Hand-over note after a visit to a university rehabilitation group.

They study hand therapy after stroke and want a portable hand exoskeleton for the left hand. Their patients can close the fingers but not open them, so the device has to open the four fingers and let the patient's own muscle tone close them. The thumb stays free. They will build about 40 a year for their own trials, with a small workshop and outside suppliers. Parts and outside work should stay near 1,000 dollars a set.

**What it must do**
- Open each finger against tone equal to a 125 g weight at the fingertip.
- Move each finger through at least 120 degrees, summed over its three joints, within 10 s.
- Log the drive's position to 1% of its travel, through 10,000 open-and-close cycles.
- Never give one stiff finger the force meant for all four.
- Let a finger close even if the drive has stopped, and let the hand come out without tools.

**What it must fit**
- The wrap-round wrist brace they already use: 250 mm long, ending at the knuckles, with a back about 50 mm wide and flat over the forearm. It holds the wrist extended by 20 degrees.
- Fingers, joint to joint to tip: little 22, 25, 29 mm; ring 32, 33, 39; middle 41, 37, 44; index 32, 38, 37. They fan out, from 10 degrees toward the little-finger side to 22 toward the thumb.
- Their control box: 12 V for a motor, 5 V for sensors, a stop button and an eight-contact GX16 socket.

**Limits**
- 600 g with its plug, because weak arms carry it.
- 50 mm high above the brace, to pass under a table edge.
- Nothing hard on the back of the hand, and no pressure on the knuckles.
- Dry indoor use.

## Design

**What one finger asks for**

1. **Design for 10 N of pull per finger.** The middle finger is the longest, at 41 + 37 + 44 = 122 mm. A 125 g weight at its tip makes 0.125 × 9.81 × 0.122 = 0.15 N m at the knuckle. A cord over the back of the hand has a lever of about 19 mm there, so it needs 8 N. The middle joint, with a 12.5 mm lever, also needs 8 N. I take 10 N to cover friction, which makes 40 N for four fingers.

2. **Give the cords 33 mm of travel.** With levers of 12.5 mm at the outer joints and 12.5 to 19 mm at the straight knuckles, that gives 139 to 145 degrees per finger if its joints bend in proportion to their ranges.

**Moving fingers without hinges beside them**

3. **Use cords through shells that ride on the fingers.** A hinged linkage would need its pivots matched to twelve joints that differ with each wearer. Three hollow shells per finger, sewn to an elastic sleeve, leave the wearer's joints as the only hinges. The shells part as the finger bends, and the cord draws them together again.

4. **Stop each joint when it is straight.** The shells' end faces butt, with the cord 12.5 mm above the joint axis and inside those faces. More pull therefore cannot bend the finger backward. At the knuckle a 4 mm wide heel on the first shell butts on the curved guide.

**One drive within 50 mm of height**

5. **Use one motor for four fingers.** One gearmotor weighs 75 g. Three more would take the estimated 543 g to 768 g, past the limit.

6. **Put motor and screw in line.** Side by side, the 16 mm motor would widen the drive from 59 mm over its bolt lugs to about 75 mm, on a back that is flat for about 50 mm. Stacked, they would add 16 mm to a height of about 41 mm. In line they fit on a base 246 mm long.

7. **Use a Tr12 x 2 screw.** The gearmotor gives 0.15 N m at 130 rpm. With friction of 0.2 the nut gets 2 × 0.15 / (0.011 × tan 15°) = about 100 N, against 40 N needed. A stroke takes 33 / (2 × 130 / 60) = 7.6 s. The lead angle is 3.3 degrees, so the screw holds without a brake. An acetal nut runs on 7075 aluminium, which is lighter than steel.

8. **Keep thrust out of the gearhead.** A 686 ball bearing in the housing's front wall takes it. The collar drives the screw through a cross pin in a slotted stub with 0.5 mm of end float, so only torque crosses. If the carriage hits its rear stop at the motor's peak of 0.35 N m, thrust reverses and reaches 237 N by the same sum. A 1.5 mm aluminium plate has to hold the bearing against that, with a thin margin at best. Its bending round the 10.6 mm hole and the pull on its two screws in PETG have to be worked out before release, and then tested.

**A stiff finger must not get everything**

9. **Turn each cord back over a sprung sheave.** A straight pull would save four sheaves, but each force-limiting spring would need 33 mm of travel on the moving carriage. A sheave moves half as far as its cord, so 17 mm is enough and the springs stay in the frame.

10. **Set the springs by the finger's load.** The overload spring has 1.45 N/mm and is shortened by 17.5 mm when fitted. It holds 25 N, so the cord is solid to about 13 N. After another 17 mm it holds 50 N, so a finger held where one stroke let it close gets 25 N. A soft spring of 0.06 N/mm takes up slack behind it.

**Resting on a hand**

11. **Spread the downward pull.** The cords press the head down with about 18 N when the fingers are straight and 25 N after one closing stroke. A saddle with 4 mm of foam, about 2,070 mm², keeps the average near 12 kPa. It ends 8 mm short of the nearest knuckle.

12. **Slide the drive onto the brace.** A rail is bolted through the cloth to a backing strip, with a cushion over the bolt heads. The base slides in on a dovetail and one tail screw locks it. Bolting the base straight to the brace would save three printed pieces, but then the drive would come off only by undoing four bolts whose heads lie under the glued cushion.

**Position that does not wear**

13. **Use a magnetic encoder on the screw.** A cycle is 33 turns, so 10,000 cycles are 330,000 turns, far beyond the tens of thousands usual for small contact encoders. A magnet on a shaft that the screw carries turns in front of an angle chip with 1,024 pulses a turn, or 0.002 mm. Two Hall switches zero the count near the ends of travel.

**Making 40 a year**

- Frame, cover, carriage, clamps and shells: printed PETG in 24 shapes. Moulds at an assumed 2,000 dollars each would add 1,200 dollars a set in the first year, more than the whole cost aim.
- Shells print standing on their far ends, so the cord's bore is upright. The cradle prints on its underside, so spring thrust runs along the layers. Its pin holes are drilled, and the bearing seat is reamed.
- Collar, encoder sleeve and sheaves: turned. Screw, nut, forks, plungers, encoder shaft and encoder body: turned and milled.
- Springs: coiled from music wire.
- Retainer, foam pad and cushion: laser-cut.
- Cord anchors and clamps: sawn brass, drilled and tapped.
- Sleeves: elastic cloth, cut flat and sewn.
- Bought: brace, gearmotor, bearing, 1.5 mm braided cord, PTFE liners, magnets, plug and fasteners.

**Cables**

An eight-core cable carries 12 V, 5 V, two encoder signals and two switch signals. Its strain cord is knotted to the cradle and is shorter than the signal leads, so it takes a snag first. One tie holds all three leads.

**Assembly and service**

1. Punch the brace, bolt on the rail and glue the cushion over the bolt heads.
2. Fit slider, limit board, liners and encoder to the base.
3. Shut the bearing in the housing; bolt housing and saddle to the base.
4. Lower screw, nut and carriage in, and join the screw to the encoder sleeve. Set the encoder shaft with a 0.5 mm feeler gauge.
5. Screw the motor into the cradle, fit the collar and load the spring lanes from the elbow end, each cord already round its sheave.
6. Slide the cradle along its keys onto the screw. Bolt its ears to the housing's ears, so both work as one beam under the coupling. Fit the motor clamps and glue on the pad.
7. Sew the fingers, draw the cords through, and set each length at the fingertip anchor. Knot the cords' short ends in pairs behind the carriage, and screw the cover on.
8. Plug in and tie the leads, then slide the drive into the rail and lock it.

For service, undo the tail screw and slide the drive off.

**Check against the brief**

- *125 g at each fingertip:* to be tested. The need is about 8 N and the cord is solid to 13 N, but friction is unproven. The little finger's cord turns most.
- *120 degrees:* 139 by geometry if the joints bend in proportion to their ranges. How a finger really shares it depends on the wearer, so this is to be tested.
- *10 s:* met, 7.6 s.
- *Logging to 1%:* met. The nut's 0.4 mm of play is more than 1%, but the cords keep it closed. Even at full slack the soft springs are still shortened by 19 mm, so the four cords pull the carriage one way with 4 × 0.06 × 19 / 2 = 2.3 N, and with its nut it weighs only about 15 g, or 0.15 N. The encoder cannot tell when a spring gives and a finger stays behind.
- *10,000 cycles:* the encoder has no contacts; nut, cords and cloth are to be tested.
- *Stiff finger:* met within the stroke, 25 N at most against about 100 N at the nut. Missed for a finger that stays clenched in a full fist: its spring runs out before the carriage reaches the open end, and it can then get most of the nut's 100 N. Each overload spring needs a switch in the motor's lead that stops opening, but not closing, before the spring runs out. Their place beside the closely packed lanes has to be worked out. These switches, and the catch named below, are not in the model that follows yet and hold up its release.
- *Closing against a stopped drive:* missed. Each sheave yields 34 mm of cord, enough for one stroke's bend but not a full fist, and the finger must pull 13 to 25 N, more than the 8 N of its tone. The carriage needs a catch that frees it from the nut by hand, so that tone alone can draw it back; its form has to be worked out.
- *Release without tools:* the straps rip open and the brace slides forward, which slackens the cords. To be tested with patients.
- *Brace, fingers and control box:* the fit is met. The rail's bolts stand 44 mm apart on a back of about 50 mm, the shells follow the twelve lengths given, and the plug's eight contacts carry every line. Each set of shells fits one hand size. The box must also limit the motor to 0.7 A, or the nut's 100 N can become 237 N; the group has yet to be asked whether it does.
- *Free thumb:* met. Nothing drives it, and the brace has a 25 mm opening for it.
- *600 g:* to be weighed with the switches and the catch, which must share the 57 g left. Without them I estimate about 543 g with the plug, of which the cover and its screws take 8 g. That is over my working budget of 475 g.
- *50 mm height:* met, about 41 mm to the top of the cover where the brace dips at the wrist.
- *Back of the hand:* padded and clear of the knuckles. If all four fingers are held shut, average pressure rises to about 39 kPa. Comfort is to be tested.
- *Dry indoor use:* met. An open screw and carriage could catch fingers, hair and sleeves, so a printed cover runs from the motor's front clamp to the encoder's panel. Its roof clears the nut by 1.8 mm, and the cords' knots by 0.7 mm if they tie as small as the 3.6 mm drawn. Each holds two cords, so that is to be tested. A larger knot needs a higher roof, for which over 8 mm of height is left. Four screws free it when the screw needs wiping. The catch must work from outside it.
- *1,000 dollars:* not costed; suppliers' quotes for 40 sets are needed first. One motor, printing and the bought brace serve it.

One trade-off and one open point remain. A hand without flexor tone will not close, because the drive only opens. The cord clamps pass the housing's inner ribs with 0.3 mm to spare, so the ribs have chamfered noses. The carriage can shift sideways by as much, so the clamps may still rub, and their width has to be settled before release.

design.py (build123d, millimetres) builds the pieces and their assembly, and ends with product, the parts list, where each made piece names the folder of its shop programs. Its other words: bodies: what moves as one, the first standing still; joins: how the copies of a body hold; joints: a tree, each at 0 in the pose drawn; stops: copies that meet at the end of a range; couples: gears, screws, belts and cables; springs: their two ends; cables: drawn only; order: each copy with the way it comes from, and how far; show: about six seconds of the product at work; stands: false if it is held, hung or bolted down; mounted: what a wall, door or bench holds; slings: cloth or cord fast to two bodies; bends: pressed aside as the other moves; part_of: the larger machine; yearly: how many are made in a year; spec: the ratings, loads, sizes and flows of such a product; drives: what moves each axis; tools: tool points with their payload. Part 1 of 3:

FILE: design.py
"""Tendon-driven hand exoskeleton for the left hand: one gearmotor and lead screw open four fingers.

Pieces are drawn in the arm's frame: x toward the thumb, y toward the fingers, z out of the back of the hand,
with z = 0 on top of the base plate. WORN stands the arm upright.
The shells ride on the wearer's fingers and have no hinges of their own: they part as a finger bends, and its tendon draws them together.
Each tendon turns back over a sprung sheave of its own in the cradle, which takes up its slack and limits its pull.
"""
import functools
import math
from bisect import bisect
from collections import namedtuple

from build123d import *


SIDES = (-1, 1)
UP = (Align.CENTER, Align.CENTER, Align.MIN)
DOWN = (Align.CENTER, Align.CENTER, Align.MAX)
SLIDE, PUSH = 0.3, 0.2  # clearances of printed faces
LEAD_IN = 0.4
M2_CLEAR, M3_CLEAR, M4_CLEAR = 2.4, 3.4, 4.5
M3_SINK, M4_SINK = 6.9, 9.2  # ISO 10642 heads
INSERT_D, INSERT_L = 4, 4  # M3 heat-set inserts
M3_WASHER, M4_WASHER = 0.5, 0.8

# Base plate and tendon guide
BASE_T = 4
BASE_HALF, TAIL_HALF, TAIL_Y, STEM_Y = 25.5, 21, 9, 27
TAB_Y, TAB_R = 7.5, 7.5
BOLT_X, BOLT_YS, LUG_R = 23.5, (221, 164, 129, 59.5, 27), 6
HEAD_Y, HEAD_HALF, HEAD_FRONT = 217, 42, 245.5
HEAD_EDGE = ((HEAD_HALF, 224), (38, 235.5), (28, 242.5))
GUIDE_EDGE = ((31.5, 220), (28.5, 230), (20, 236.5))  # inner face of the curved guide
GUIDE_FRONT, GUIDE_WALL, GUIDE_STEP_X = 239.3, 3.5, 25
GUIDE_H, GUIDE_STEP, APRON_H = 9, 1.6, 6
PANEL_HALF, ENCODER_Y, ENCODER_HOLE = 8, 242, 7.2  # a push fit for the M7 x 0.75 bush, which centres the encoder's chip on the screw
SILL = (29, 229, 235.5)  # a low sill inside the guide gives the liners room to bend: its half width, and its edge at the ends and in the middle
SPARE_HOLE, SPARE_SINK = (22.8, 119.5), 4.2
GUIDE_HOLE, GUIDE_HOLE_D = (31.3, 228.5), 2
# The knuckle bar is a saddle on a foam pad. It lays the tendons' downward pull on the back of the hand, and ends short of the knuckles
BAR_T, BAR_BOLT_SINK, BAR_YS, BAR_HALF, BAR_CORNER = 5.3, 0.8, (196, 233), 37, 3
BAR_POCKET, BAR_POCKET_XS = (8, 32, 3.3), (-11, 0, 11)
PAD_T, PAD_FLAT, PAD_STEM, PAD_LEG = 4, 24, 23, 2
PAD_BENDS = {-1: (19, 26), 1: (40, 12)}  # radius and angle by which it follows the hand, on the little-finger side and on the thumb side
# Keys on the base line the housing and the cradle up, and guide each as it slides onto the screw's ends
RIB_W, RIB_X, RIB_YS = 2.4, 22.4, ((177, 189), (195, 206))
CRADLE_RIB_H, CRADLE_RIB_YS = 1.6, ((19, 26), (139, 145))
HOUSING_SHIFT, CRADLE_SHIFT = 2, 8

# Mounting rail, with its dovetail
RAIL_Y, RAIL_L, RAIL_W, RAIL_LIP = 27, 118, 37, (33, 2)
RAIL_H, RAIL_FLOOR, RAIL_LUG_T = 8, 2.4, 2
RAIL_BOLT_X, RAIL_BOLT_Y, RAIL_BOLT_PITCH, RAIL_SPARE, RAIL_LUG_R = 22, 41, 89, 29, 5
DOVETAIL_NECK, DOVETAIL_ANGLE, DOVETAIL_LAND = 15.5, 30, 1
RAIL_POCKET = (14.6, 4.6, 6.4)  # place, width and height of the hollow in each cheek
SLIDER_POCKET, SLIDER_LIFT = (10, 36, 4), 0.4  # lift: off the rail's floor
SLIDER_YS, SHOULDER_L, SHOULDER_W = (38, 86, 134), 5, 28
STOP_T = 6
BACKING_W, BACKING_L, BACKING_T, CUSHION_T = 56, 104, 3.4, 3  # the bolts lie flush in the strip, under an unbroken cushion
BACKING_WINDOW = (40, 76)
SPACER_D, SPACER_H = 8, 1.6  # bosses reach through the cloth to the rail, so the bolts tighten on them and squeeze the cloth by a fifth

# Screw line
AXIS_Z = 15
SCREW_D, LEAD, SCREW_ROOT, NUT_BORE, NUT_ROOT, FLANK = 12, 2, 9.5, 10, 12.5, 15  # Tr12 x 2, ISO 2904
GROOVE_TIP = 0.65
THREAD_Y, THREAD_L, STROKE = 159.5, 53.5, 33
# The coupling gives: the stub pivots on a short land in the collar, and its slot slides on the collar's cross pin, so only torque reaches the gearhead
STUB_D, STUB_L, STUB_LAND, STUB_NECK, STUB_SLOT, END_FLOAT = 6, 6.5, 2.2, 5.7, 2.1, 0.5
NECK_D, JOURNAL_D, RELIEF_D, RELIEF_L = 8, 6, 4.2, 1
TIP_D, TIP_PITCH, TIP_L = 5, 0.5, 5.9  # M5 x 0.5
BEARING_D, BEARING_W, BEARING_RING, BEARING_LEDGE = 13, 5, 8.2, 1.2  # 686
RETAINER_T, RETAINER_RECESS, RETAINER_HALF, RETAINER_FOOT = 1.5, 1.6, 13.5, 7.2  # a metal plate let into the front wall shuts the bearing in, and takes the screw's thrust at the rear stop
RETAINER_SCREW_X, RETAINER_SCREW_Z, RETAINER_PILOT, RETAINER_SINK = 10.2, 13, 1.7, 4.2
RUNNING = 0.03
COLLAR_D, COLLAR_L = 13, 13
COLLAR_SCREW, COLLAR_PIN, COLLAR_PIN_L = 3.2, 9.8, 12
PIN_D, PIN_HOLE = 2, 2.05  # dowels of the collar, the sheaves and the lanes
SLEEVE_D, SLEEVE_L, SLEEVE_THREAD, SLEEVE_SCREW = 9, 11.6, 6.2, 9.1
SET_SCREW_TURN = 50  # the lean of the sleeve's set screw toward the thumb
NUT_D, NUT_L, NUT_Y, NUT_EDGE = 16, 18, 193, 0.2
NUT_MOUTH = 13  # countersunk past the root of the thread
KEY_W, KEY_L = 4, 2  # notches that keep the nut from turning
MOTOR_D, MOTOR_Y, GEARHEAD_L, MOTOR_L = 16, 142.2, 26, 84  # its rear end lies under the rear clamp
MOTOR_BOSS, MOTOR_SCREW_X, MOTOR_THREAD, BULKHEAD_T = 7, 6, 4.5, 1.8
MOTOR_SHAFT_D, MOTOR_SHAFT_L, MOTOR_FLAT, TAG_X, TAG_L = 3, 10, 1, 3, 3

# Screw housing and carriage
HOUSING_Y, HOUSING_FRONT, FRONT_WALL = 156, 222, 8
HOUSING_HALF, TROUGH_HALF, HOUSING_H, FLANGE_T = 18.5, 14.8, 20, 3
BOSS_TOP, BOSS_FLAT, BOSS_FOOT = 24.5, 4.8, 11.5
EAR_T, EAR_HALF, EAR_BOLT_X, EAR_BOLT_Z = 3, 27, 23, 16.2  # the ears bolt housing and cradle into one beam
LEDGE_X, LEDGE_H, LEDGE_CHAMFER = 10, 6.8, 1.2
DUCT_X, DUCT_REAR, DUCT_W, DUCT_H = 12.5, 13.7, 3.4, 5.6  # straight ducts lead the tendons to the cradle
DUCT_FLARE_R, DUCT_FLARE_L = 10, 6
RETURN_X, RETURN_Z, RETURN_W, RETURN_H = 16, 11.2, 2, 3.6  # they come back in a groove in each wall
COVER_T = 0.9  # a rib covers the rear of that groove, and the carriage's flank the front
COVER_LEAD, COVER_LEAD_L = 0.5, 1  # the rib's chamfered nose leads the tendon clamp past it
BUFFER_H = 9.2  # below the tendons' tails
KEEPER_W = 4  # ribs that hold the two nuts which no spanner reaches
M4_FLATS, M4_NUT_H = 7, 3.2
FRONT_LIP, REAR_LIP, WING_TOP, KEEL_GAP = 2, 1.6, 18, 0.6
WING_X, CLAMP_SCREW_Y, CLAMP_SCREW_L = 11.3, 201.5, 8
CHANNEL_D, NOSE_WALL = 3.2, 1.2
CLAMP_W, CLAMP_L, CLAMP_EYE = 5, 8.3, 3.2  # a brass block in each wing is the screw's nut and its anvil
CLAMP_PINCH = 1  # two cords are pressed solid at this gap; the screw's head seats 0.7 further on, before its tip can cut them through
MAGNET_D, MAGNET_T, MAGNET_BACK = 3, 2, 3.3
CORD_D, CORD_LAY = 1.5, 0.8

# Cover over the screw line, from the front clamp to the encoder's panel
LID_ROOF, LID_T, LID_ROOM, LID_YS = 24.8, 1.5, 16.5, (142.5, 154.5, 212)  # room: half its hollow over the carriage, which lies between the last two places
LID_NOSE, LID_SKIRT = 7, 10  # half its hollow round the encoder's sleeve, and how far down its sides reach there
LID_SEAT, LID_PILOT, LID_SCREWS = 22, 6.5, ((13, 151), (15.4, 217.5))  # in the cradle's posts and in the housing's front wall

# The hand is open while the nut stands at the knuckle end, so each tendon turns back once, over a sheave that slides in a closed lane of the cradle.
# From the knuckle end a lane holds the overload spring, its plunger, the take-up spring and the sheave's fork. A sheave's travel is half the cord's, and its load twice the cord's.
#   Slack: the take-up spring draws the fork back and keeps 0.5 N in the cord, through a whole stroke.
#   Work: from 1 N the fork butts on the plunger, and the tendon is solid up to 13 N.
#   Overload: the plunger leaves its pin. A finger that is held shut through a whole stroke gets 25 N at most. To close against a stopped screw it must pull 13 to 25 N, more than the 8 N of its tone
LANE_XS, LANE_Y, LANE_Z, LANE_W, LANE_SLOT, LANE_TRAVEL = (10.5, 17), 154, 6.4, 5.7, 3.2, 17
LANE_PIN_L, END_PIN_Z = 16, 4.6  # the two end pins share a hole under the channel, so that they can be driven out
FAIRLEAD_Y, FAIRLEAD_H, FAIRLEAD_FORK, FAIRLEAD_LAND = 135, 2.2, 0.3, 2  # fork: the share of its length over which two cords run apart
PLINTH_H = 10  # below the ear bolts the cradle keeps its width, round the outer springs
WEB_Y, WEB_NOSE = 147, 3
Coil = namedtuple("Coil", "wire outer coils free fitted")
OVERLOAD, TAKE_UP = Coil(0.9, 5.3, 54, 92.5, 75), Coil(0.3, 4.8, 16, 44, 8)  # 1.45 and 0.06 N/mm
SLIDER_D, SLIDER_WALL, SLIDER_EDGE, SPIGOT_D, PILOT_D, PILOT_L = 5.3, 2, 0.3, 3.8, 3.2, 2  # plunger and fork
PLUNGER_SLOT, PLUNGER_NOTCH = 2.2, 1  # a blade in the notch turns its slot to the pin
FORK_WINDOW = (12, 2.8)
SHEAVE_R, SHEAVE_D, SHEAVE_W, SHEAVE_GROOVE, SHEAVE_PIN_L = 4, 9.6, 2.6, 1.6, 5

# Motor cradle and clamps
CRADLE_H, CHANNEL_HALF, CHANNEL_RIB_YS = 14, 8.4, (26, 28)
NOSE_HALF, NOSE_H, POST_L, POST_R, POST_LEAN = 19.3, 15, 8, 3.6, 3.5
SEAT_Z, CLAMP_GAP, CLAMP_T = 13.2, 0.3, 2.9
ARCH_HALF, ARCH_FLAT, ARCH_FOOT = 11, 4.4, 15.5
FRONT_ARCH, REAR_ARCH = (121, 142), (48, 66)
FRONT_WING, REAR_WING = (123.5, 142), (52, 66)
KEEL_POCKET, KEEL_POCKET_YS = (12.6, 4.8), ((36, 73), (80, 107), (109, 137))  # width and height
WINDOW_W, WINDOW_YS = 30, ((46, 78), (94, 126))  # in the base, under the cradle
TIE_X, TIE_Y, TIE_W, TIE_T, TIE_H = -13.6, 38, 2.5, 1, 3.6  # it holds all three leads
STRAIN_Y, STRAIN_D, BRIDGE = 14, 1.2, (8.6, 8, 3)  # bridges on the shoulder take that tie and the main cable's strain cord

# Boards
ENCODER_BOARD, ENCODER_BOARD_X = (30, 17, 1.6), -2
ENCODER_SOCKET_RISE, BOARD_HOLE = 3, 2.2  # the socket stands above the board's two M2 screws
LIMIT_BOARD, LIMIT_BOARD_Y, LIMIT_RECESS = (10, 54, 0.8), 188.5, 2.6
SWITCH_BEYOND = 2  # the Hall switches trip 3 from the magnet, so 1 before each stop
LIMIT_SCREWS, LIMIT_SOCKET_Y, SOCKET_WINDOW = (165.5, 197), 184, (6.5, 10.5)
SOCKET, SOCKET_WALL, LEAD_PLUG_H = (8.3, 4.2, 4.1), 0.7, 4.6  # JST GH, four ways
HARNESS_AT, HARNESS_TURN, BOOT_L, CABLE_D = (-15, 0, 9), -27, 15, 7
PLUG_AT = (110, -26.5, 6)

# Fingers. knuckle: the middle of the wearer's joint; splay, roll: degrees; start: from the knuckle to the first shell; lengths: joint to joint to tip;
# stall: where the sleeve begins, its widths at the root and at the tip, how far it passes the last shell; arch: the rise of its round end;
# drift: degrees by which it lies askew; share: of its joints' ranges that one stroke gives; mouth: how far the tendon's bore turns aside and up, toward the guide
Finger = namedtuple("Finger", "knuckle splay roll start lengths stall arch drift share mouth")
FINGERS = {
    "Little": Finger((-37.8, 241, -21), 10.5, -8, 3.5, (22, 25, 29), (5, 29, 30, 11), 5, -3, 0.66, (4.5, 3.5)),
    "Ring": Finger((-10.8, 246, -21), -3, -1, 13, (32, 33, 39), (13, 27, 36, 8), 6, 1, 0.63, (0, 2.2)),
    "Middle": Finger((15, 246, -21), -10, 0, 14, (41, 37, 44), (15, 23, 35, 5), 4, 1, 0.63, (0, 2.2)),
    "Index": Finger((35.4, 243, -21), -22, -2, 9, (32, 38, 37), (13, 21, 32, 4), 3, 2, 0.65, (-1.6, 2.2)),
}
PHALANGES = ("proximal", "middle", "distal")
FINGER_JOINTS = (("knuckle", 73), ("middle joint", 86), ("end joint", 61))
SHELL_SIDE = ((11, 9.5), (11, 17), (9.6, 24), (6, 27.5))  # half the faceted section, from the finger's axis
SHELL_ROOM = ((2.4, 11.3), (6.2, 11.3), (9.4, 14.5), (9.4, 17), (8.1, 23.2), (5.3, 25.9), (2.4, 25.9))  # the hollow on each side of the rib
SHELL_GAP, SEAM, ROOT_TAPER = 0.1, 0.5, (1.5, 7)
TENDON_RISE, TENDON_BORE = 12.5, 2.4  # it runs within the faces that butt, so more pull can't bend a straight finger backward
MOUTH_D, MOUTH_L = 5, 9  # the first shell takes it through a curved trumpet
# Over the tendon, the first shell's rib runs on as a heel that butts on the guide when the knuckle is straight. The knuckle can't be drawn further back, and the pull returns to the frame
HEEL_W, HEEL_TOP, HEEL_TIP, HEEL_ROOT = 4, 5.4, 2.6, 3
STITCH_D, STITCH_IN, STITCH_PITCH = 2, 3.5, 8  # slanted holes through each shell's lower edges, by which its sleeve is sewn on
ANCHOR_AF, ANCHOR_L, ANCHOR_HOLE, ANCHOR_Z, ANCHOR_BACK = 5, 10, 1.8, 14.5, 8  # it lies across the fingertip
ANCHOR_PINCH, KNOT_D = 0.6, 4.6  # two set screws pinch the cord, and a stopper knot lies in the pocket beyond
STALL_T, STALL_R, STALL_LAP, STALL_PLAY = 1, 7.5, 6, 0.05  # elastic cloth, lapped and sewn under the finger
GUSSET_TAB, GUSSET_R = 5, 1  # the wall that closes a sleeve, sewn in at the wearer's fingertip
LINER_D, LINER_BORE, LINER_PLAY, LINER_R, LINER_ENTRY = 3, 2, 0.15, 10, 6  # PTFE tube in one bend, in line with the tendon at both ends
FLARE_R, FLARE_ANGLE = 5, 26  # its ends are trumpets
# where the tendon's two straights meet inside the guide, and how far the liner goes on from there
GUIDE_WAYS = {"Little": ((-26.5, 236.6), 7), "Ring": ((-8.7, 240), 5.1), "Middle": ((12.2, 239.7), 5.1), "Index": ((24.8, 237), 6.5)}
GUIDE_Z = 3

# Splint: a bought wrap-round wrist brace. Rows: y, the little-finger side, the thumb side, how far the back sinks at the wrist, half the flat on the back
SPLINT_ROWS = ((-12, -34, 29, 0, 18), (-4, -37, 32, 0, 19), (12, -42, 37, 0, 23), (32, -43, 39, 0, 26), (66, -43, 40, 0, 26), (104, -43, 36, 0, 26), (120, -43, 37, 0, 26), (136, -43, 35, 0, 26), (160, -43, 39, 1, 23),
               (178, -43, 44, 3, 21), (193, -42, 51, 2.5, 21), (207, -42, 56, 1, 23), (220, -42, 53, 0.5, 24), (233, -43, 46, 0.8, 24), (242, -44, 41, 0.8, 24), (250, -45, 38, 0.8, 24))
SPLINT_ENDS, SPLINT_T = (-4, 242), 2
SPLINT_EYE, SPLINT_SLIT = (0, 227.5, 4), (-33, 32.5, 10, 2.4)
SEAM_Z, PALM_FLAT = -30, 16
# Places round the splint count its quarters and flats: 0 and 6 are the little-finger side, 1 to 2 the back, 3 the thumb side, 4 to 5 the palm
PANELS = {"back": (-0.7, 3), "palm": (3, 5)}  # they part beside the palm stay, where the brace opens flat and draws in by the gap
WRIST_Y, WRIST_Z, FOREARM_SLOPE, WRIST_ANGLE, WRIST_R = 190, -64, 2, 20, 60
THUMB_AT, THUMB_WAY, THUMB_D = (41, 213, -49), (0.45, 0.35, -0.82), 25
STAY_W, STAY_T, STAY_LEGS, STAY_CORNER, STAY_MARGIN, STAY_COVER_T = 16, 1.5, (120, 26), 3, 5, 1
BINDING_W, BINDING_T, PATCH_T, STRAP_T, STRAP_R = 7, 1, 0.5, 1, 3
CLOTH_REACH, STRAP_KNEE = 70, 25
# The loop tape on the thumb side, between the straps: its outline from above
PATCHES = {
    "Thumb patch": ((37, 193), (CLOTH_REACH, 193), (CLOTH_REACH, 234), (38, 234)),
    "Waist patch": ((30.5, 108), (CLOTH_REACH, 108), (CLOTH_REACH, 140.5), (30.5, 140.5)),
    "Elbow patch": ((30, 11), (CLOTH_REACH, 11), (CLOTH_REACH, 65), (40, 65), (30, 52.5)),
}
# Each strap is sewn on at its root on the little-finger side, crosses the opening and holds by hook and loop on all that follows.
# places: its free end and its root; ys: its rear edge at both; tab: the outline of its end on the back, or none if it ends in the palm
Strap = namedtuple("Strap", "places ys width tab")
STRAPS = {
    "Wrist strap": Strap((2, 6.4), (141, 160), 51.5, ((32, 141), (CLOTH_REACH, 141), (CLOTH_REACH, 192.5), (32, 192.5))),
    "Forearm strap": Strap((2, 6.1), (66, 58), 40, ((28.5, 51.5), (40, 66), (CLOTH_REACH, 66), (CLOTH_REACH, 106), (36, 106), (32.5, 101))),
    "Palm strap": Strap((3.8, 6), (215, 215), 19, ()),
}

# Magnetic encoder. Its shaft is carried by the lead screw alone, and turns a magnet in front of an angle chip on the board. Nothing in it touches or wears
ENCODER_W = 12  # the body's square
ENCODER_H = 6.5  # from the board to the seat behind the panel
ENCODER_BUSH = 7  # bush's thread, 0.75 pitch
ENCODER_BUSH_L = 5  # bush's length
ENCODER_PLAIN = 1.5  # its root, which has no thread
ENCODER_SHAFT = 6  # shaft's diameter
ENCODER_SHAFT_L = 15  # shaft's end above the seat
ENCODER_FLAT = 4.5  # shaft across its flat
ENCODER_FLAT_L = 7  # flat's length
ENCODER_NECK, ENCODER_BORE = 3, 4.4  # the neck runs clear of the bush
ENCODER_GAP = 0.5  # end room at each side of the bush; the shaft's shoulder meets it before the magnet can reach the chip
ENCODER_POCKET, ENCODER_FLOOR = 7.6, 1  # the magnet's room
ENCODER_CHANNEL = (4.8, 2)  # width and depth of the room over the chip and its tracks
ENCODER_SCREW_AT, ENCODER_PEG_AT = 4.2, 4.5  # two screws in the lower corners hold the board, and two pegs in the upper ones locate it
PEG_D, PEG_H, PEG_EDGE, PEG_HOLE = 1.5, 1.2, 0.3, 1.8
RING_MAGNET_D, RING_MAGNET_BORE, RING_MAGNET_T, RING_MAGNET_EDGE = 6, 2, 3, 0.2  # magnetised across
MAGNET_SPIGOT, MAGNET_SPIGOT_L, MAGNET_SPIGOT_EDGE = 1.85, 2.9, 0.3  # with room for the epoxy

# Its panel nut
PANEL_NUT_D = 7  # thread, major diameter
PANEL_NUT_PITCH = 0.75  # thread pitch
PANEL_NUT_AF = 10  # width across flats
PANEL_NUT_T = 2  # thickness

# GX16-8 cable plug
PLUG_RING = 7  # contacts on the circle
PLUG_MID = 1  # contacts in the middle, 0 or 1
PLUG_PC = 7.6  # contacts' circle
PLUG_PIND = 1  # pin diameter of the socket
PLUG_THREAD = 16  # ring thread, pitch 1 mm
PLUG_RINGD = 19  # ring diameter
PLUG_RINGZ = 3.5  # from the front end to the ring
PLUG_STOP = 10.5  # from the front end to the socket's end, plugged in
PLUG_SLEEVE = 12.9  # diameter that enters the socket
PLUG_BODY = 17  # body diameter
PLUG_L = 39  # length without cable
PLUG_CABLE = 7  # thickest cable

# Places that follow from the sizes
SPLINT_TOP = -BASE_T - RAIL_H
RAIL_BOLTS = [(s * RAIL_BOLT_X, RAIL_BOLT_Y + k * RAIL_BOLT_PITCH) for k in (0, 1) for s in SIDES]
RAIL_MIDDLE = RAIL_BOLT_Y + RAIL_BOLT_PITCH / 2
CARRIAGE_Y, CARRIAGE_FRONT = NUT_Y - REAR_LIP - SLIDE, NUT_Y + NUT_L + FRONT_LIP
TURN_R = (TROUGH_HALF - SLIDE - WING_X + CORD_D / 2) / 2
TURN_X, TURN_Y = WING_X + TURN_R, CARRIAGE_FRONT - NOSE_WALL - RETURN_W - TURN_R + CORD_D / 2
FLANK_Y, COVER_X, COVER_TOP = TURN_Y - CORD_D, RETURN_X - RETURN_W / 2 - COVER_T, RETURN_Z + RETURN_H / 2 + RETURN_W + LEAD_IN
CORD_Z = LANE_Z - SHEAVE_R
LANES = dict(zip(FINGERS, (-LANE_XS[1], -LANE_XS[0], *LANE_XS)))
PLUNGER_L, FORK_L = LANE_TRAVEL + PIN_D + 2 * SLIDER_WALL, FORK_WINDOW[0] + 2 * SLIDER_WALL
SPIGOT_L = TAKE_UP.fitted / 2  # the two spigots butt inside the take-up spring, before it is solid
PLUNGER_Y = LANE_Y - OVERLOAD.fitted
FORK_Y = PLUNGER_Y - PLUNGER_L - TAKE_UP.fitted
SHEAVE_Y = FORK_Y - FORK_L / 2
LANE_PINS = ((PLUNGER_Y - SLIDER_WALL - PIN_D / 2, LANE_Z), (FORK_Y - FORK_L - LANE_TRAVEL - PIN_D / 2, END_PIN_Z))
LANE_PIN_DEPTHS = (LANE_PIN_L + PUSH, TAIL_HALF)
COLLAR_Y = THREAD_Y - END_FLOAT - COLLAR_L
STUB_SLOT_END = COLLAR_Y + COLLAR_PIN + STUB_SLOT / 2 + END_FLOAT - THREAD_Y
MAGNET_Y = CARRIAGE_FRONT - MAGNET_BACK
CRADLE_FRONT = MOTOR_Y + BULKHEAD_T
WING_Z = SEAT_Z + CLAMP_GAP + CLAMP_T
SLEEVE_Y = HOUSING_FRONT - RETAINER_RECESS
RETAINER_Y = SLEEVE_Y + RETAINER_T
BEARING_Y = SLEEVE_Y - BEARING_W
RETAINER_SCREWS = [(s * RETAINER_SCREW_X, RETAINER_SCREW_Z) for s in SIDES]
ENCODER_SCREWS = [(s * ENCODER_SCREW_AT, -ENCODER_SCREW_AT) for s in SIDES]
ENCODER_PEGS = [(s * ENCODER_PEG_AT, ENCODER_PEG_AT) for s in SIDES]
ENCODER_SHOULDER, MAGNET_SEAT = ENCODER_BUSH_L + ENCODER_GAP, ENCODER_FLOOR + ENCODER_GAP
SHELL_FOOT, SHELL_TOP = SHELL_SIDE[0][1], SHELL_SIDE[-1][1]


def block(x0, x1, y0, y1, z0, z1, mode=Mode.ADD):
    """A box between two corners, in the part that is being built."""
    with Locations(((x0 + x1) / 2, (y0 + y1) / 2, (z0 + z1) / 2)):
        Box(abs(x1 - x0), abs(y1 - y0), abs(z1 - z0), mode=mode)


def across(y):
    """The plane across the arm at y; what is sketched on it is extruded toward the elbow."""
    return Plane.XZ.offset(-y)


def mirrored(half):
    """A symmetric outline from its right half."""
    return [*half, *((-x, z) for x, z in reversed(half))]


def bolts(*pairs):
    return [(s * BOLT_X, BOLT_YS[k]) for k in pairs for s in SIDES]


def finger_place(name):
    return Pos(FINGERS[name].knuckle) * Rot(0, FINGERS[name].roll, 0) * Rot(0, 0, FINGERS[name].splay)


def joint_ys(name):
    """The wearer's three joints and the last shell's end, along the finger."""
    return [sum(FINGERS[name].lengths[:k]) for k in range(4)]


def duct_lay(name):
    """Two tendons lie side by side in a duct, the outer finger's on the outside."""
    return CORD_LAY * (1 if abs(LANES[name]) == LANE_XS[1] else -1)


def guide_way(name):
    """The corners of a tendon's way across the head: the duct's mouth, the knee in the guide, and the first shell's mouth."""
    finger, (aside, up) = FINGERS[name], FINGERS[name].mouth
    duct = Vector(math.copysign(DUCT_X + duct_lay(name), LANES[name]), HOUSING_FRONT - DUCT_FLARE_L / 2, GUIDE_Z)
    return duct, Vector(*GUIDE_WAYS[name][0], GUIDE_Z), (finger_place(name) * Pos(aside, finger.start, TENDON_RISE + up)).position


def liner_ends(name, inset=0):
    """The liner's two ends, each as a plane that looks out along the tendon."""
    duct, knee, mouth = guide_way(name)
    return [Plane(knee + (far - knee).normalized() * (reach - inset), z_dir=far - knee) for far, reach in ((duct, LINER_ENTRY), (mouth, GUIDE_WAYS[name][1]))]


def liner_room(name, radius, beyond):
    """All that lies within a radius of the liner's middle, with a trumpet at each end that runs on straight for some way."""
    angle, curl = math.radians(FLARE_ANGLE), FLARE_R + LINER_BORE / 2 - radius
    ends = liner_ends(name, FLARE_R * math.sin(angle))
    trumpet = [(radius + curl * (1 - math.cos(a)), curl * math.sin(a)) for a in (0, angle / 2, angle)]
    tip = FLARE_R * math.sin(angle) + beyond
    with BuildPart() as room:
        with BuildLine() as path:
            FilletPolyline(ends[0].origin, guide_way(name)[1], ends[1].origin, radius=LINER_R)
        with BuildSketch(ends[0]):
            Circle(radius)
        sweep(path=path.line)
        for end in ends:
            with BuildSketch(Plane(end.origin, x_dir=end.x_dir, z_dir=-end.y_dir)):
                with BuildLine():
                    ThreePointArc(*trumpet)
                    Polyline(trumpet[-1], (trumpet[-1][0], tip), (0, tip), (0, 0), trumpet[0])
                make_face()
            revolve(axis=Axis(end.origin, end.z_dir))
    return room.part


def bowed(edge, front, rear, grow=0):
    """An outline that is bowed toward the fingers: a corner arc at each side, and one arc across."""
    (x0, y0), (x1, y1), (x2, y2) = [(x + grow * math.cos(math.radians(a)), y + grow * math.sin(math.radians(a))) for (x, y), a in zip(edge, (0, 35, 70))]
    with BuildSketch() as outline:
        with BuildLine():
            Polyline((-x0, y0), (-x0, rear), (x0, rear), (x0, y0))
            for s in SIDES:
                ThreePointArc((s * x0, y0), (s * x1, y1), (s * x2, y2))
            ThreePointArc((x2, y2), (0, front + grow), (-x2, y2))
        make_face()
    return outline.sketch


@functools.cache
def head_outline():
    with BuildSketch() as head:
        add(bowed(HEAD_EDGE, HEAD_FRONT, HEAD_Y))
        fillet(head.vertices().group_by(Axis.Y)[0], 5)
    return head.sketch


def rib(x, y0, y1, height):
    with BuildPart() as key:
        with BuildSketch():
            with Locations((x, (y0 + y1) / 2)):
                SlotOverall(y1 - y0, RIB_W, rotation=90)
        extrude(amount=height)
        chamfer(key.edges().group_by(Axis.Z)[-1], LEAD_IN)
    return key.part


def keyways(x, ribs, shift):
    """Slots for the base's keys, longer by the way that the piece slides to its place."""
    with BuildSketch() as slots:
        for y0, y1 in ribs:
            with Locations((x, (y0 + y1 + shift) / 2)):
                SlotOverall(y1 - y0 + shift + 2 * PUSH, RIB_W + PUSH, rotation=90)
    return slots.sketch


def make_base_plate():
    """Its length lies along x, the long way of the printer's bed."""
    with BuildPart() as base:
        with BuildSketch():
            Polygon(*mirrored([(TAIL_HALF, TAIL_Y), (TAIL_HALF, STEM_Y - LUG_R), (BASE_HALF, STEM_Y), (BASE_HALF, HEAD_Y + 1)]), align=None)
            with Locations(*bolts(1, 2, 3, 4)):
                Circle(LUG_R)
            with Locations((0, TAB_Y)):
                Circle(TAB_R)
            add(head_outline())
            for y0, y1 in WINDOW_YS:
                with Locations((0, (y0 + y1) / 2)):
                    RectangleRounded(WINDOW_W, y1 - y0, 4, mode=Mode.SUBTRACT)
        extrude(amount=-BASE_T)
        inside = bowed(GUIDE_EDGE, GUIDE_FRONT, HEAD_Y - 1)
        for outline, height in ((head_outline(), APRON_H), (bowed(GUIDE_EDGE, GUIDE_FRONT, HEAD_Y, GUIDE_WALL), GUIDE_H)):
            with BuildSketch():
                add(outline)
                add(inside, mode=Mode.SUBTRACT)
            extrude(amount=height)
        with BuildSketch():  # the sill
            with BuildLine():
                half, end, middle = SILL
                ThreePointArc((half, end), (0, middle), (-half, end))
                Polyline((-half, end), (-half, GUIDE_FRONT + 1), (half, GUIDE_FRONT + 1), (half, end))
            make_face()
        extrude(amount=APRON_H, dir=(0, 0, 1))
        for s in SIDES:  # the guide's wall steps down at its ends
            block(s * GUIDE_STEP_X, s * HEAD_HALF, HEAD_Y, HEAD_FRONT, GUIDE_H - GUIDE_STEP, GUIDE_H, Mode.SUBTRACT)
        with BuildSketch(across(ENCODER_Y)):  # the encoder's panel
            with Locations((0, (AXIS_Z + PANEL_HALF) / 2)):
                Rectangle(2 * PANEL_HALF, AXIS_Z + PANEL_HALF)
            chamfer(vertices().group_by(Axis.Y)[-1], PANEL_HALF / 2)
            with Locations((0, AXIS_Z)):
                Circle(ENCODER_HOLE / 2, mode=Mode.SUBTRACT)
        extrude(amount=ENCODER_Y - GUIDE_FRONT)
        block(-PANEL_HALF, PANEL_HALF, ENCODER_Y, HEAD_FRONT, GUIDE_H - 0.5, GUIDE_H, Mode.SUBTRACT)
        block(-PANEL_HALF, PANEL_HALF, GUIDE_FRONT - 2, GUIDE_FRONT, APRON_H, GUIDE_H, Mode.SUBTRACT)
        for name in FINGERS:
            add(liner_room(name, LINER_D / 2 + LINER_PLAY, LINER_D), mode=Mode.SUBTRACT)
        with Locations((*GUIDE_HOLE, 0)):
            Cylinder(GUIDE_HOLE_D / 2, GUIDE_H, align=UP, mode=Mode.SUBTRACT)
        for x, height, ribs in ((RIB_X, FLANGE_T, RIB_YS), (0, CRADLE_RIB_H, CRADLE_RIB_YS)):
            for y0, y1 in ribs:
                add(rib(x, y0, y1, height))
        with Locations(*bolts(0)):
            Cylinder(M4_CLEAR / 2, BASE_T, align=DOWN, mode=Mode.SUBTRACT)
        with Locations(*[Location((x, y, -BASE_T), (180, 0, 0)) for x, y in bolts(1, 2, 3, 4)]):
            CounterSinkHole(M4_CLEAR / 2, M4_SINK / 2, BASE_T, 90)
        with Locations(*[(0, y) for y in SLIDER_YS]):
            CounterSinkHole(M3_CLEAR / 2, M3_SINK / 2, BASE_T, 90)
        with Locations((0, TAB_Y)):
            Hole(M3_CLEAR / 2)
        with Locations(SPARE_HOLE):
            CounterSinkHole(M2_CLEAR / 2, SPARE_SINK / 2, BASE_T, 90)
        with BuildSketch():  # recess for the limit board
            with Locations((0, LIMIT_BOARD_Y)):
                RectangleRounded(LIMIT_BOARD[0] + 2 * SLIDE, LIMIT_BOARD[1] + 2 * SLIDE, 0.5)
        extrude(amount=-LIMIT_RECESS, mode=Mode.SUBTRACT)
        with Locations(*[(0, y) for y in LIMIT_SCREWS]):
            Hole(M2_CLEAR / 2)
        with Locations((0, LIMIT_SOCKET_Y)):
            Box(*SOCKET_WINDOW, BASE_T, align=DOWN, mode=Mode.SUBTRACT)
    with BuildPart() as lengthwise:
        add(base.part, rotation=(0, 0, -90))
    return lengthwise.part


def pad_face(rise, leg):
    """The line across the hand that lies so far above the pad's underside: a flat, and at each side a bend and a straight leg."""
    z = -BASE_T - BAR_T - PAD_T
    edges = [Edge.make_line((-PAD_FLAT, z + rise), (PAD_FLAT, z + rise))]
    for s, (radius, angle) in PAD_BENDS.items():
        bend = [Vector(s * PAD_FLAT, z - radius) + Vector(0, radius + rise).rotate(Axis.Z, -s * angle * t) for t in (0, 0.5, 1)]
        edges += [Edge.make_three_point_arc(*bend), Edge.make_line(bend[-1], bend[-1] + Vector(s * leg, 0).rotate(Axis.Z, -s * angle))]
    return edges, [edges[k] @ 1 for k in (2, 4)]


def make_knuckle_bar():
    rear, front = BAR_YS
    with BuildPart() as bar:
        with BuildSketch(across(front)):
            with BuildLine():
                underside, (left, right) = pad_face(PAD_T, BAR_HALF - PAD_FLAT)
                add(underside)
                Polyline(left, (left.X, -BASE_T), (right.X, -BASE_T), right)
            make_face()
        extrude(amount=front - rear, dir=(0, -1, 0))
        with BuildSketch() as outline:
            Polygon(*mirrored([(PAD_FLAT, rear), (PAD_FLAT, HEAD_Y - BAR_CORNER), (BOLT_X + LUG_R, HEAD_Y), (BAR_HALF, HEAD_Y), (BAR_HALF, front)]), align=None)
            fillet([v for v in outline.vertices() if abs(v.X) == BAR_HALF or v.Y == rear], BAR_CORNER)
        extrude(amount=SEAM_Z, mode=Mode.INTERSECT)
        with Locations(*[(x, rear + 2 * bool(x), -BASE_T) for x in BAR_POCKET_XS]):  # the middle pocket is open, for the limit board's nut
            Box(*BAR_POCKET, align=(Align.CENTER, Align.MIN, Align.MAX), mode=Mode.SUBTRACT)
        with Locations(*[Location((x, y, BAR_BOLT_SINK - BASE_T - BAR_T), (180, 0, 0)) for x, y in bolts(0)]):
            CounterSinkHole(M4_CLEAR / 2, M4_SINK / 2, BAR_T, 90)
            Cylinder(M4_SINK / 2, BAR_T, align=UP, mode=Mode.SUBTRACT)
    return bar.part


def make_knuckle_pad():
    rear, front = BAR_YS
    with BuildPart() as pad:
        with BuildSketch(across(front)):
            with BuildLine():
                (top, top_ends), (underside, ends) = pad_face(PAD_T, PAD_LEG), pad_face(0, PAD_LEG)
                add(top + underside)
                for a, b in zip(top_ends, ends):
                    Line(a, b)
            make_face()
        extrude(amount=front - HEAD_Y, dir=(0, -1, 0))
        with BuildSketch(Plane.XY.offset(-BASE_T - BAR_T)) as stem:
            with Locations((0, (rear + HEAD_Y) / 2)):
                Rectangle(2 * PAD_STEM, HEAD_Y - rear)
            fillet(stem.vertices().group_by(Axis.Y)[0], BAR_CORNER)
        extrude(amount=-PAD_T)
    return pad.part


def dovetail(play, lift):
    depth = RAIL_H - RAIL_FLOOR - lift
    neck = DOVETAIL_NECK / 2 - play
    foot = neck + (depth - 2 * DOVETAIL_LAND) * math.tan(math.radians(DOVETAIL_ANGLE))
    return mirrored([(foot, -BASE_T - depth), (foot, DOVETAIL_LAND - BASE_T - depth), (neck, -BASE_T - DOVETAIL_LAND), (neck, -BASE_T)])


def make_mounting_rail():
    spare = [(x, y - RAIL_SPARE) for x, y in RAIL_BOLTS[2:]]
    with BuildPart() as rail:
        block(-RAIL_W / 2, RAIL_W / 2, RAIL_Y, RAIL_Y + RAIL_L, SPLINT_TOP, -BASE_T)
        with BuildSketch(across(RAIL_Y + RAIL_L)):
            Polygon(*dovetail(0, 0), align=None)
        extrude(amount=RAIL_L, mode=Mode.SUBTRACT)
        chamfer([e for e in rail.edges().group_by(Axis.Y)[-1] if abs(e.center().X) < RAIL_W / 3 and e.center().Z > SPLINT_TOP + 1], LEAD_IN)
        block(-RAIL_LIP[0] / 2, RAIL_LIP[0] / 2, RAIL_Y + RAIL_L, RAIL_Y + RAIL_L + RAIL_LIP[1], SPLINT_TOP, SPLINT_TOP + RAIL_FLOOR - LEAD_IN)
        x, width, height = RAIL_POCKET
        for y0, y1 in ((RAIL_BOLT_Y, spare[0][1]), (spare[0][1], RAIL_BOLTS[-1][1])):
            for s in SIDES:
                block(s * x - width / 2, s * x + width / 2, y0 + RAIL_LUG_R + 1, y1 - RAIL_LUG_R - 1, SPLINT_TOP, SPLINT_TOP + height, Mode.SUBTRACT)
        with Locations(*[(x, y, SPLINT_TOP) for x, y in RAIL_BOLTS + spare]):
            Cylinder(RAIL_LUG_R, RAIL_LUG_T, align=UP)
            Cylinder(M4_CLEAR / 2, RAIL_LUG_T, align=UP, mode=Mode.SUBTRACT)
        with Locations(*[(x, y, SPLINT_TOP + RAIL_LUG_T) for x, y in RAIL_BOLTS + spare]):
            Cylinder(RAIL_LUG_R - PUSH, RAIL_H, align=UP, mode=Mode.SUBTRACT)
    return rail.part


def make_dovetail_slider():
    front = RAIL_Y + RAIL_L
    with BuildPart() as slider:
        with BuildSketch(across(front)):
            Polygon(*dovetail(SLIDE, SLIDER_LIFT), align=None)
        extrude(amount=RAIL_L - 1)
        chamfer(slider.edges().group_by(Axis.Y)[0], LEAD_IN)
        block(-SHOULDER_W / 2, SHOULDER_W / 2, front, front + SHOULDER_L, -BASE_T - RAIL_H + RAIL_FLOOR + SLIDER_LIFT, -BASE_T)
        with Locations(*[(0, y) for y in SLIDER_YS]):
            Hole(INSERT_D / 2)
        with Locations(*[(0, (a + b) / 2, -BASE_T) for a, b in zip(SLIDER_YS, SLIDER_YS[1:])]):
            Box(*SLIDER_POCKET, align=DOWN, mode=Mode.SUBTRACT)
    return slider.part


def make_tail_stop():
    with BuildPart() as stop:
        with BuildSketch(Plane.XY.offset(-BASE_T)):
            Polygon(*mirrored([(TAB_R - 1, TAB_Y), (SHOULDER_W / 2, RAIL_Y - SHOULDER_L), (SHOULDER_W / 2, RAIL_Y - 0.1)]), align=None)
            with Locations((0, TAB_Y)):
                Circle(TAB_R - 1)
                Circle(INSERT_D / 2, mode=Mode.SUBTRACT)
        extrude(amount=-STOP_T)
    return stop.part

def make_screw_housing():
    wall = HOUSING_FRONT - FRONT_WALL
    with BuildPart() as housing:
        with BuildSketch():
            with Locations((0, (HOUSING_Y + HOUSING_FRONT) / 2)):
                Rectangle(2 * BASE_HALF, HOUSING_FRONT - HOUSING_Y)
            with Locations(*bolts(0, 1)):
                Circle(LUG_R)
                Circle(M4_CLEAR / 2, mode=Mode.SUBTRACT)
            add(keyways(RIB_X, RIB_YS, HOUSING_SHIFT), mode=Mode.SUBTRACT)
        extrude(amount=FLANGE_T)
        block(-HOUSING_HALF, HOUSING_HALF, HOUSING_Y, HOUSING_FRONT, 0, HOUSING_H)
        with BuildSketch(across(HOUSING_Y + EAR_T)):
            Polygon(*ear_outline(), align=None)
            with Locations(*[(s * EAR_BOLT_X, EAR_BOLT_Z) for s in SIDES]):
                Circle(M3_CLEAR / 2, mode=Mode.SUBTRACT)
        extrude(amount=EAR_T)
        with BuildSketch(across(wall)):
            Polygon(*mirrored([(LEDGE_X, 0), (LEDGE_X, LEDGE_H - LEDGE_CHAMFER), (LEDGE_X + LEDGE_CHAMFER, LEDGE_H), (TROUGH_HALF, LEDGE_H), (TROUGH_HALF, HOUSING_H)]), align=None)
        extrude(amount=wall - HOUSING_Y, mode=Mode.SUBTRACT)
        for s in SIDES:  # end stops of the carriage
            block(s * (LEDGE_X + LEDGE_CHAMFER), s * TROUGH_HALF, HOUSING_Y, CARRIAGE_Y - STROKE - 0.1, LEDGE_H, BUFFER_H)
            block(s * (LEDGE_X + LEDGE_CHAMFER), s * TROUGH_HALF, CARRIAGE_FRONT + 0.1, wall, LEDGE_H, BUFFER_H)
        with BuildSketch(across(HOUSING_FRONT)):
            Polygon(*mirrored([(BOSS_FOOT, HOUSING_H), (BOSS_FLAT, BOSS_TOP)]), align=None)
        extrude(amount=FRONT_WALL)
        back, low, high = RETURN_X + RETURN_W / 2, RETURN_Z - RETURN_H / 2, RETURN_Z + RETURN_H / 2
        with BuildSketch(across(wall)):  # grooves for the tendons' return
            Polygon(*mirrored([(back, low), (back, high), (TROUGH_HALF, high + back - TROUGH_HALF)]), align=None)
        extrude(amount=wall - HOUSING_Y, mode=Mode.SUBTRACT)
        nose = FLANK_Y - STROKE - SEAM
        for s in SIDES:  # their covers
            block(s * COVER_X, s * (COVER_X + COVER_T), HOUSING_Y, nose, LEDGE_H, COVER_TOP)
            block(s * COVER_X, s * back, HOUSING_Y, nose, high + RETURN_W - 2 * SLIDE, COVER_TOP)
        with BuildSketch(Plane.XY.offset(LEDGE_H)):  # the covers' lead-in
            Polygon(*mirrored([(COVER_X, nose - COVER_LEAD_L), (COVER_X + COVER_LEAD, nose)]), align=None)
        extrude(amount=COVER_TOP - LEDGE_H, mode=Mode.SUBTRACT)
        for s in SIDES:  # covered ducts for their way out
            for x, y in ((DUCT_X, HOUSING_FRONT), (DUCT_REAR, HOUSING_Y)):
                with BuildSketch(across(y)):
                    with Locations((s * x, 0)):
                        Polygon(*mirrored([(DUCT_W / 2, 0), (DUCT_W / 2, DUCT_H - 0.7), (DUCT_W / 2 - 0.7, DUCT_H)]), align=None)
            loft(ruled=True, mode=Mode.SUBTRACT)
        with BuildSketch():  # their rounded mouths
            for s in SIDES:
                with Locations((s * DUCT_X, HOUSING_FRONT - DUCT_FLARE_L)):
                    Rectangle(DUCT_W + DUCT_FLARE_R, DUCT_FLARE_L, align=(Align.CENTER, Align.MIN))
                    with Locations(*[(side * (DUCT_W / 2 - PUSH + DUCT_FLARE_R), 0) for side in SIDES]):
                        Circle(DUCT_FLARE_R, mode=Mode.SUBTRACT)
        extrude(amount=DUCT_H - 0.7, mode=Mode.SUBTRACT)
        block(-RETAINER_HALF - PUSH, RETAINER_HALF + PUSH, SLEEVE_Y, HOUSING_FRONT, RETAINER_FOOT - PUSH, BOSS_TOP, Mode.SUBTRACT)
        with Locations(Location((0, SLEEVE_Y, AXIS_Z), (-90, 0, 0))):  # seat of the 686 bearing
            CounterBoreHole(BEARING_D / 2 - BEARING_LEDGE, BEARING_D / 2, BEARING_W, FRONT_WALL)
            Cone(BEARING_D / 2 - 0.1, BEARING_D / 2 + LEAD_IN, LEAD_IN + 0.1, align=DOWN, mode=Mode.SUBTRACT)
        with BuildSketch(across(SLEEVE_Y)):
            with Locations(*RETAINER_SCREWS):
                Circle(RETAINER_PILOT / 2)
        extrude(amount=SLEEVE_Y - wall, mode=Mode.SUBTRACT)
        flat, seat = BOLT_X - M4_FLATS / 2 - PUSH / 2, FLANGE_T + M4_WASHER
        with BuildSketch(across(BOLT_YS[1] + KEEPER_W / 2)):
            rise = flat - HOUSING_HALF
            Polygon(*mirrored([(HOUSING_HALF, seat - LEAD_IN), (flat, seat - LEAD_IN + rise), (flat, seat + M4_NUT_H)]), align=None)
            Rectangle(2 * HOUSING_HALF, 2 * HOUSING_H, mode=Mode.SUBTRACT)
        extrude(amount=KEEPER_W)
        with Locations(*[(s * LID_SCREWS[1][0], LID_SCREWS[1][1], HOUSING_H) for s in SIDES]):  # for the cover's front screws
            Cylinder(RETAINER_PILOT / 2, LID_PILOT, align=DOWN, mode=Mode.SUBTRACT)
    return housing.part


def make_screw_cover():
    """It lies on the housing and on the cradle's posts, and keeps fingers, hair and sleeves from all that turns or slides there. It prints on its roof."""
    (rear, wide, narrow), nose, front, top = LID_YS, HOUSING_FRONT + SLIDE, GUIDE_FRONT - SLIDE, LID_ROOF + LID_T
    with BuildPart() as cover:
        block(-HOUSING_HALF, HOUSING_HALF, rear, nose + LID_T, HOUSING_H, top)
        block(-LID_NOSE - LID_T, LID_NOSE + LID_T, nose, front, LID_SKIRT, top)
        chamfer(cover.edges().group_by(Axis.Z)[-1], LEAD_IN)
        for s in SIDES:  # these close the gaps beside the collar, behind the posts
            block(s * (ARCH_HALF + 1), s * HOUSING_HALF, rear, HOUSING_Y - POST_L - SLIDE, NOSE_H + SLIDE, HOUSING_H)
        for half, y0, y1 in ((CHANNEL_HALF, rear, wide), (LID_ROOM, wide, narrow), (BOSS_FOOT + SLIDE, narrow, nose), (LID_NOSE, nose, front)):
            block(-half, half, y0, y1, LID_SKIRT, LID_ROOF, Mode.SUBTRACT)
        with Locations(*[(s * x, y, LID_SEAT) for x, y in LID_SCREWS for s in SIDES]):
            CounterSinkHole(M2_CLEAR / 2, RETAINER_SINK / 2, LID_SEAT - HOUSING_H, 90)
            Cylinder(RETAINER_SINK / 2, top - LID_SEAT, align=UP, mode=Mode.SUBTRACT)
    return cover.part


def make_bearing_retainer():
    with BuildPart() as retainer:
        with BuildSketch(across(RETAINER_Y)):
            Polygon(*mirrored([(RETAINER_HALF, RETAINER_FOOT), (RETAINER_HALF, HOUSING_H), (BOSS_FOOT, HOUSING_H), (BOSS_FLAT, BOSS_TOP)]), align=None)
            with Locations((0, AXIS_Z)):
                Circle(BEARING_D / 2 - BEARING_LEDGE, mode=Mode.SUBTRACT)
        extrude(amount=RETAINER_T)
        with Locations(*[Location((x, RETAINER_Y, z), (-90, 0, 0)) for x, z in RETAINER_SCREWS]):
            CounterSinkHole(M2_CLEAR / 2, RETAINER_SINK / 2, RETAINER_T, 90)
    return retainer.part


def ear_outline():
    return mirrored([(EAR_HALF, 0), (EAR_HALF, HOUSING_H - 1.5), (EAR_HALF - 1.5, HOUSING_H)])


def turned(profile):
    """A solid of revolution about z, from its radii and heights."""
    with BuildPart() as solid:
        with BuildSketch(Plane.XZ):
            Polygon(*profile, align=None)
        revolve(axis=Axis.Z)
    return solid.part


def make_sheave():
    with BuildPart() as sheave:
        with BuildSketch(Plane.XZ):
            with Locations((PIN_HOLE / 2, 0)):
                Rectangle((SHEAVE_D - PIN_HOLE) / 2, SHEAVE_W, align=Align.MIN)
            with Locations((SHEAVE_R - CORD_D / 2, SHEAVE_W / 2)):
                SlotOverall(SHEAVE_D, SHEAVE_GROOVE, align=(Align.MIN, Align.CENTER), mode=Mode.SUBTRACT)
        revolve(axis=Axis.Z)
    return sheave.part


def slider_profile(length, front, rear):
    """Radii and heights of a plunger or fork, with z = 0 at its front shoulder. front, rear: diameter and length of the spigot at that end."""
    rim, edge = SLIDER_D / 2, SLIDER_EDGE
    tail = [(0, -length - rear[1]), (rear[0] / 2, -length - rear[1]), (rear[0] / 2, -length)] if rear else [(0, -length)]
    return [*tail, (rim, -length), (rim, 0), (front[0] / 2, 0), (front[0] / 2, front[1] - edge), (front[0] / 2 - edge, front[1]), (0, front[1])]


def make_plunger():
    """Its slot rides on a pin, which holds the overload spring's preload and ends its travel before it is solid."""
    with BuildPart() as plunger:
        add(turned(slider_profile(PLUNGER_L, (PILOT_D, PILOT_L), (SPIGOT_D, SPIGOT_L))))
        with BuildSketch(Plane.YZ):
            with Locations((0, -PLUNGER_L / 2)):
                SlotOverall(LANE_TRAVEL + PIN_D, PLUNGER_SLOT, rotation=90)
            with Locations((0, -PLUNGER_L - SPIGOT_L)):
                SlotOverall(2 * PLUNGER_NOTCH, PLUNGER_NOTCH, rotation=90)
        extrude(amount=SLIDER_D, both=True, mode=Mode.SUBTRACT)
    return plunger.part


def make_sheave_fork():
    with BuildPart() as fork:
        add(turned(slider_profile(FORK_L, (SPIGOT_D, SPIGOT_L), None)))
        with BuildSketch(Plane.XZ):
            with Locations((0, -FORK_L / 2)):
                SlotOverall(*FORK_WINDOW, rotation=90)
        extrude(amount=SLIDER_D, both=True, mode=Mode.SUBTRACT)
        with Locations(Location((0, 0, -FORK_L / 2), (0, 90, 0))):
            Hole(PIN_HOLE / 2)
    return fork.part


def make_overload_spring():
    return ring(OVERLOAD.outer - 2 * OVERLOAD.wire, OVERLOAD.outer, OVERLOAD.fitted)


def make_take_up_spring():
    return ring(TAKE_UP.outer - 2 * TAKE_UP.wire, TAKE_UP.outer, TAKE_UP.fitted)


def thread_turn(root, crest):
    """One turn of the trapezoidal groove, from its root's radius to past the crest's. It starts on +x at z = 0."""
    mouth = GROOVE_TIP / 2 + abs(crest - root) * math.tan(math.radians(FLANK))
    with BuildPart() as groove:
        with BuildSketch(Plane.XZ):
            Polygon((root, -GROOVE_TIP / 2), (crest, -mouth), (crest, mouth), (root, GROOVE_TIP / 2), align=None)
        sweep(path=Edge.make_helix(LEAD, LEAD, root), is_frenet=True)
    return groove.part


def make_lead_screw():
    """z = 0 where the thread starts, at the collar."""
    seat, front = BEARING_Y - THREAD_Y, SLEEVE_Y - THREAD_Y
    stub, crest, root = (STUB_D - RUNNING) / 2, SCREW_D / 2, SCREW_ROOT / 2
    with BuildPart() as screw:
        add(turned([(0, -STUB_L), (STUB_NECK / 2, -STUB_L), (STUB_NECK / 2, -STUB_LAND), (stub, -STUB_LAND), (stub, 0), (crest, 0), (crest, THREAD_L - 1.5), (root - 0.25, THREAD_L), (NECK_D / 2, THREAD_L), (NECK_D / 2, seat), (JOURNAL_D / 2, seat),
                    (JOURNAL_D / 2, front - RELIEF_L - 0.3), (JOURNAL_D / 2 - 0.3, front - RELIEF_L), (RELIEF_D / 2, front - RELIEF_L), (RELIEF_D / 2, front), (TIP_D / 2, front),
                    (TIP_D / 2, front + TIP_L - LEAD_IN), (TIP_D / 2 - LEAD_IN, front + TIP_L), (0, front + TIP_L)]))
        chamfer(screw.edges().group_by(Axis.Z)[0], 0.3)
        groove = thread_turn(root, crest + 0.2)
        for k in range(-1, round(THREAD_L / LEAD) + 1):
            add(groove.moved(Pos(0, 0, k * LEAD)), mode=Mode.SUBTRACT, clean=False)
        with BuildSketch(Plane.YZ):
            with Locations((0, STUB_SLOT_END - STUB_L)):
                SlotOverall(2 * STUB_L, STUB_SLOT, rotation=90)
        extrude(amount=STUB_D, both=True, mode=Mode.SUBTRACT)
    return screw.part


def nut_phase():
    """Where along the nut its groove crosses +x, so that it lies over a crest of the screw."""
    return (THREAD_Y + LEAD / 2 - NUT_Y) % LEAD


def make_lead_nut():
    with BuildPart() as nut:
        end = [(NUT_BORE / 2, (NUT_MOUTH - NUT_BORE) / 2), (NUT_MOUTH / 2, 0), (NUT_D / 2 - NUT_EDGE, 0), (NUT_D / 2, NUT_EDGE)]
        add(turned([*end, *((r, NUT_L - z) for r, z in reversed(end))]))
        groove = thread_turn(NUT_ROOT / 2, NUT_BORE / 2 - 0.2)
        for k in range(-2, round(NUT_L / LEAD) + 1):
            add(groove.moved(Pos(0, 0, k * LEAD + nut_phase())), mode=Mode.SUBTRACT, clean=False)
        for z in (0, NUT_L):
            block(-KEY_W / 2, KEY_W / 2, 0, NUT_D, z - KEY_L, z + KEY_L, Mode.SUBTRACT)
    return nut.part


def make_coupling_collar():
    step, rim = COLLAR_L - STUB_L - 0.2, COLLAR_D / 2
    with BuildPart() as collar:
        add(turned([(MOTOR_SHAFT_D / 2, 0), (rim - 0.3, 0), (rim, 0.3), (rim, COLLAR_L - 0.3), (rim - 0.3, COLLAR_L), (STUB_D / 2 + 0.3, COLLAR_L), (STUB_D / 2, COLLAR_L - 0.3), (STUB_D / 2, step), (MOTOR_SHAFT_D / 2, step)]))
        with Locations(Location((0, 0, COLLAR_SCREW), (0, -90, 0))):  # M3
            Cylinder(1.5, rim, align=UP, mode=Mode.SUBTRACT)
        with Locations(Location((0, 0, COLLAR_PIN), (0, 90, 0))):
            Hole(PIN_HOLE / 2)
    return collar.part


def make_encoder_sleeve():
    rim, bore = SLEEVE_D / 2, ENCODER_SHAFT / 2 + RUNNING
    with BuildPart() as sleeve:
        add(turned([(TIP_D / 2, 0), (NECK_D / 2, 0), (rim, rim - NECK_D / 2), (rim, SLEEVE_L - 0.3), (rim - 0.3, SLEEVE_L), (bore + 0.3, SLEEVE_L), (bore, SLEEVE_L - 0.3), (bore, SLEEVE_THREAD), (TIP_D / 2, SLEEVE_THREAD)]))
        with Locations(Location((0, 0, SLEEVE_SCREW), (0, 90, 0))):  # M2
            Cylinder(1, rim, align=UP, mode=Mode.SUBTRACT)
    return sleeve.part


def make_encoder_body():
    """z = 0 on its seat behind the panel. It holds the board square to the screw and covers the magnet."""
    with BuildPart() as body:
        Box(ENCODER_W, ENCODER_W, ENCODER_H, align=DOWN)
        Cylinder(ENCODER_BUSH / 2, ENCODER_BUSH_L, align=UP)
        chamfer(body.edges().group_by(Axis.Z)[-1], LEAD_IN)
        with Locations(*[(x, y, -ENCODER_H) for x, y in ENCODER_PEGS]):
            Cylinder(PEG_D / 2, PEG_H, align=DOWN)
        chamfer(body.edges().group_by(Axis.Z)[0], PEG_EDGE)
        Hole(ENCODER_BORE / 2)
        with Locations((0, 0, -ENCODER_H)):
            Cylinder(ENCODER_POCKET / 2, ENCODER_H - ENCODER_FLOOR, align=UP, mode=Mode.SUBTRACT)
            Box(ENCODER_W, *ENCODER_CHANNEL, align=UP, mode=Mode.SUBTRACT)
        with Locations(*ENCODER_SCREWS):  # M2
            Hole(1)
    return body.part


def make_encoder_shaft():
    """z = 0 at the body's seat. The magnet is glued on its spigot once the neck is through the bush."""
    rim, neck, spigot, tip = ENCODER_SHAFT / 2, ENCODER_NECK / 2, MAGNET_SPIGOT / 2, -MAGNET_SEAT - MAGNET_SPIGOT_L
    with BuildPart() as shaft:
        add(turned([(0, tip), (spigot - MAGNET_SPIGOT_EDGE, tip), (spigot, tip + MAGNET_SPIGOT_EDGE), (spigot, -MAGNET_SEAT), (neck, -MAGNET_SEAT), (neck, ENCODER_SHOULDER), (rim, ENCODER_SHOULDER), (rim, ENCODER_SHAFT_L), (0, ENCODER_SHAFT_L)]))
        chamfer(shaft.edges().group_by(Axis.Z)[-1], LEAD_IN)
        block(-rim, rim, ENCODER_FLAT - rim, rim, ENCODER_SHAFT_L - ENCODER_FLAT_L, ENCODER_SHAFT_L, Mode.SUBTRACT)
    return shaft.part


def trough(radius):
    """Half an octagon about the screw's axis, open upward."""
    flat = radius * math.tan(math.radians(22.5))
    return mirrored([(flat, AXIS_Z - radius), (radius, AXIS_Z - flat), (radius, WING_TOP)])
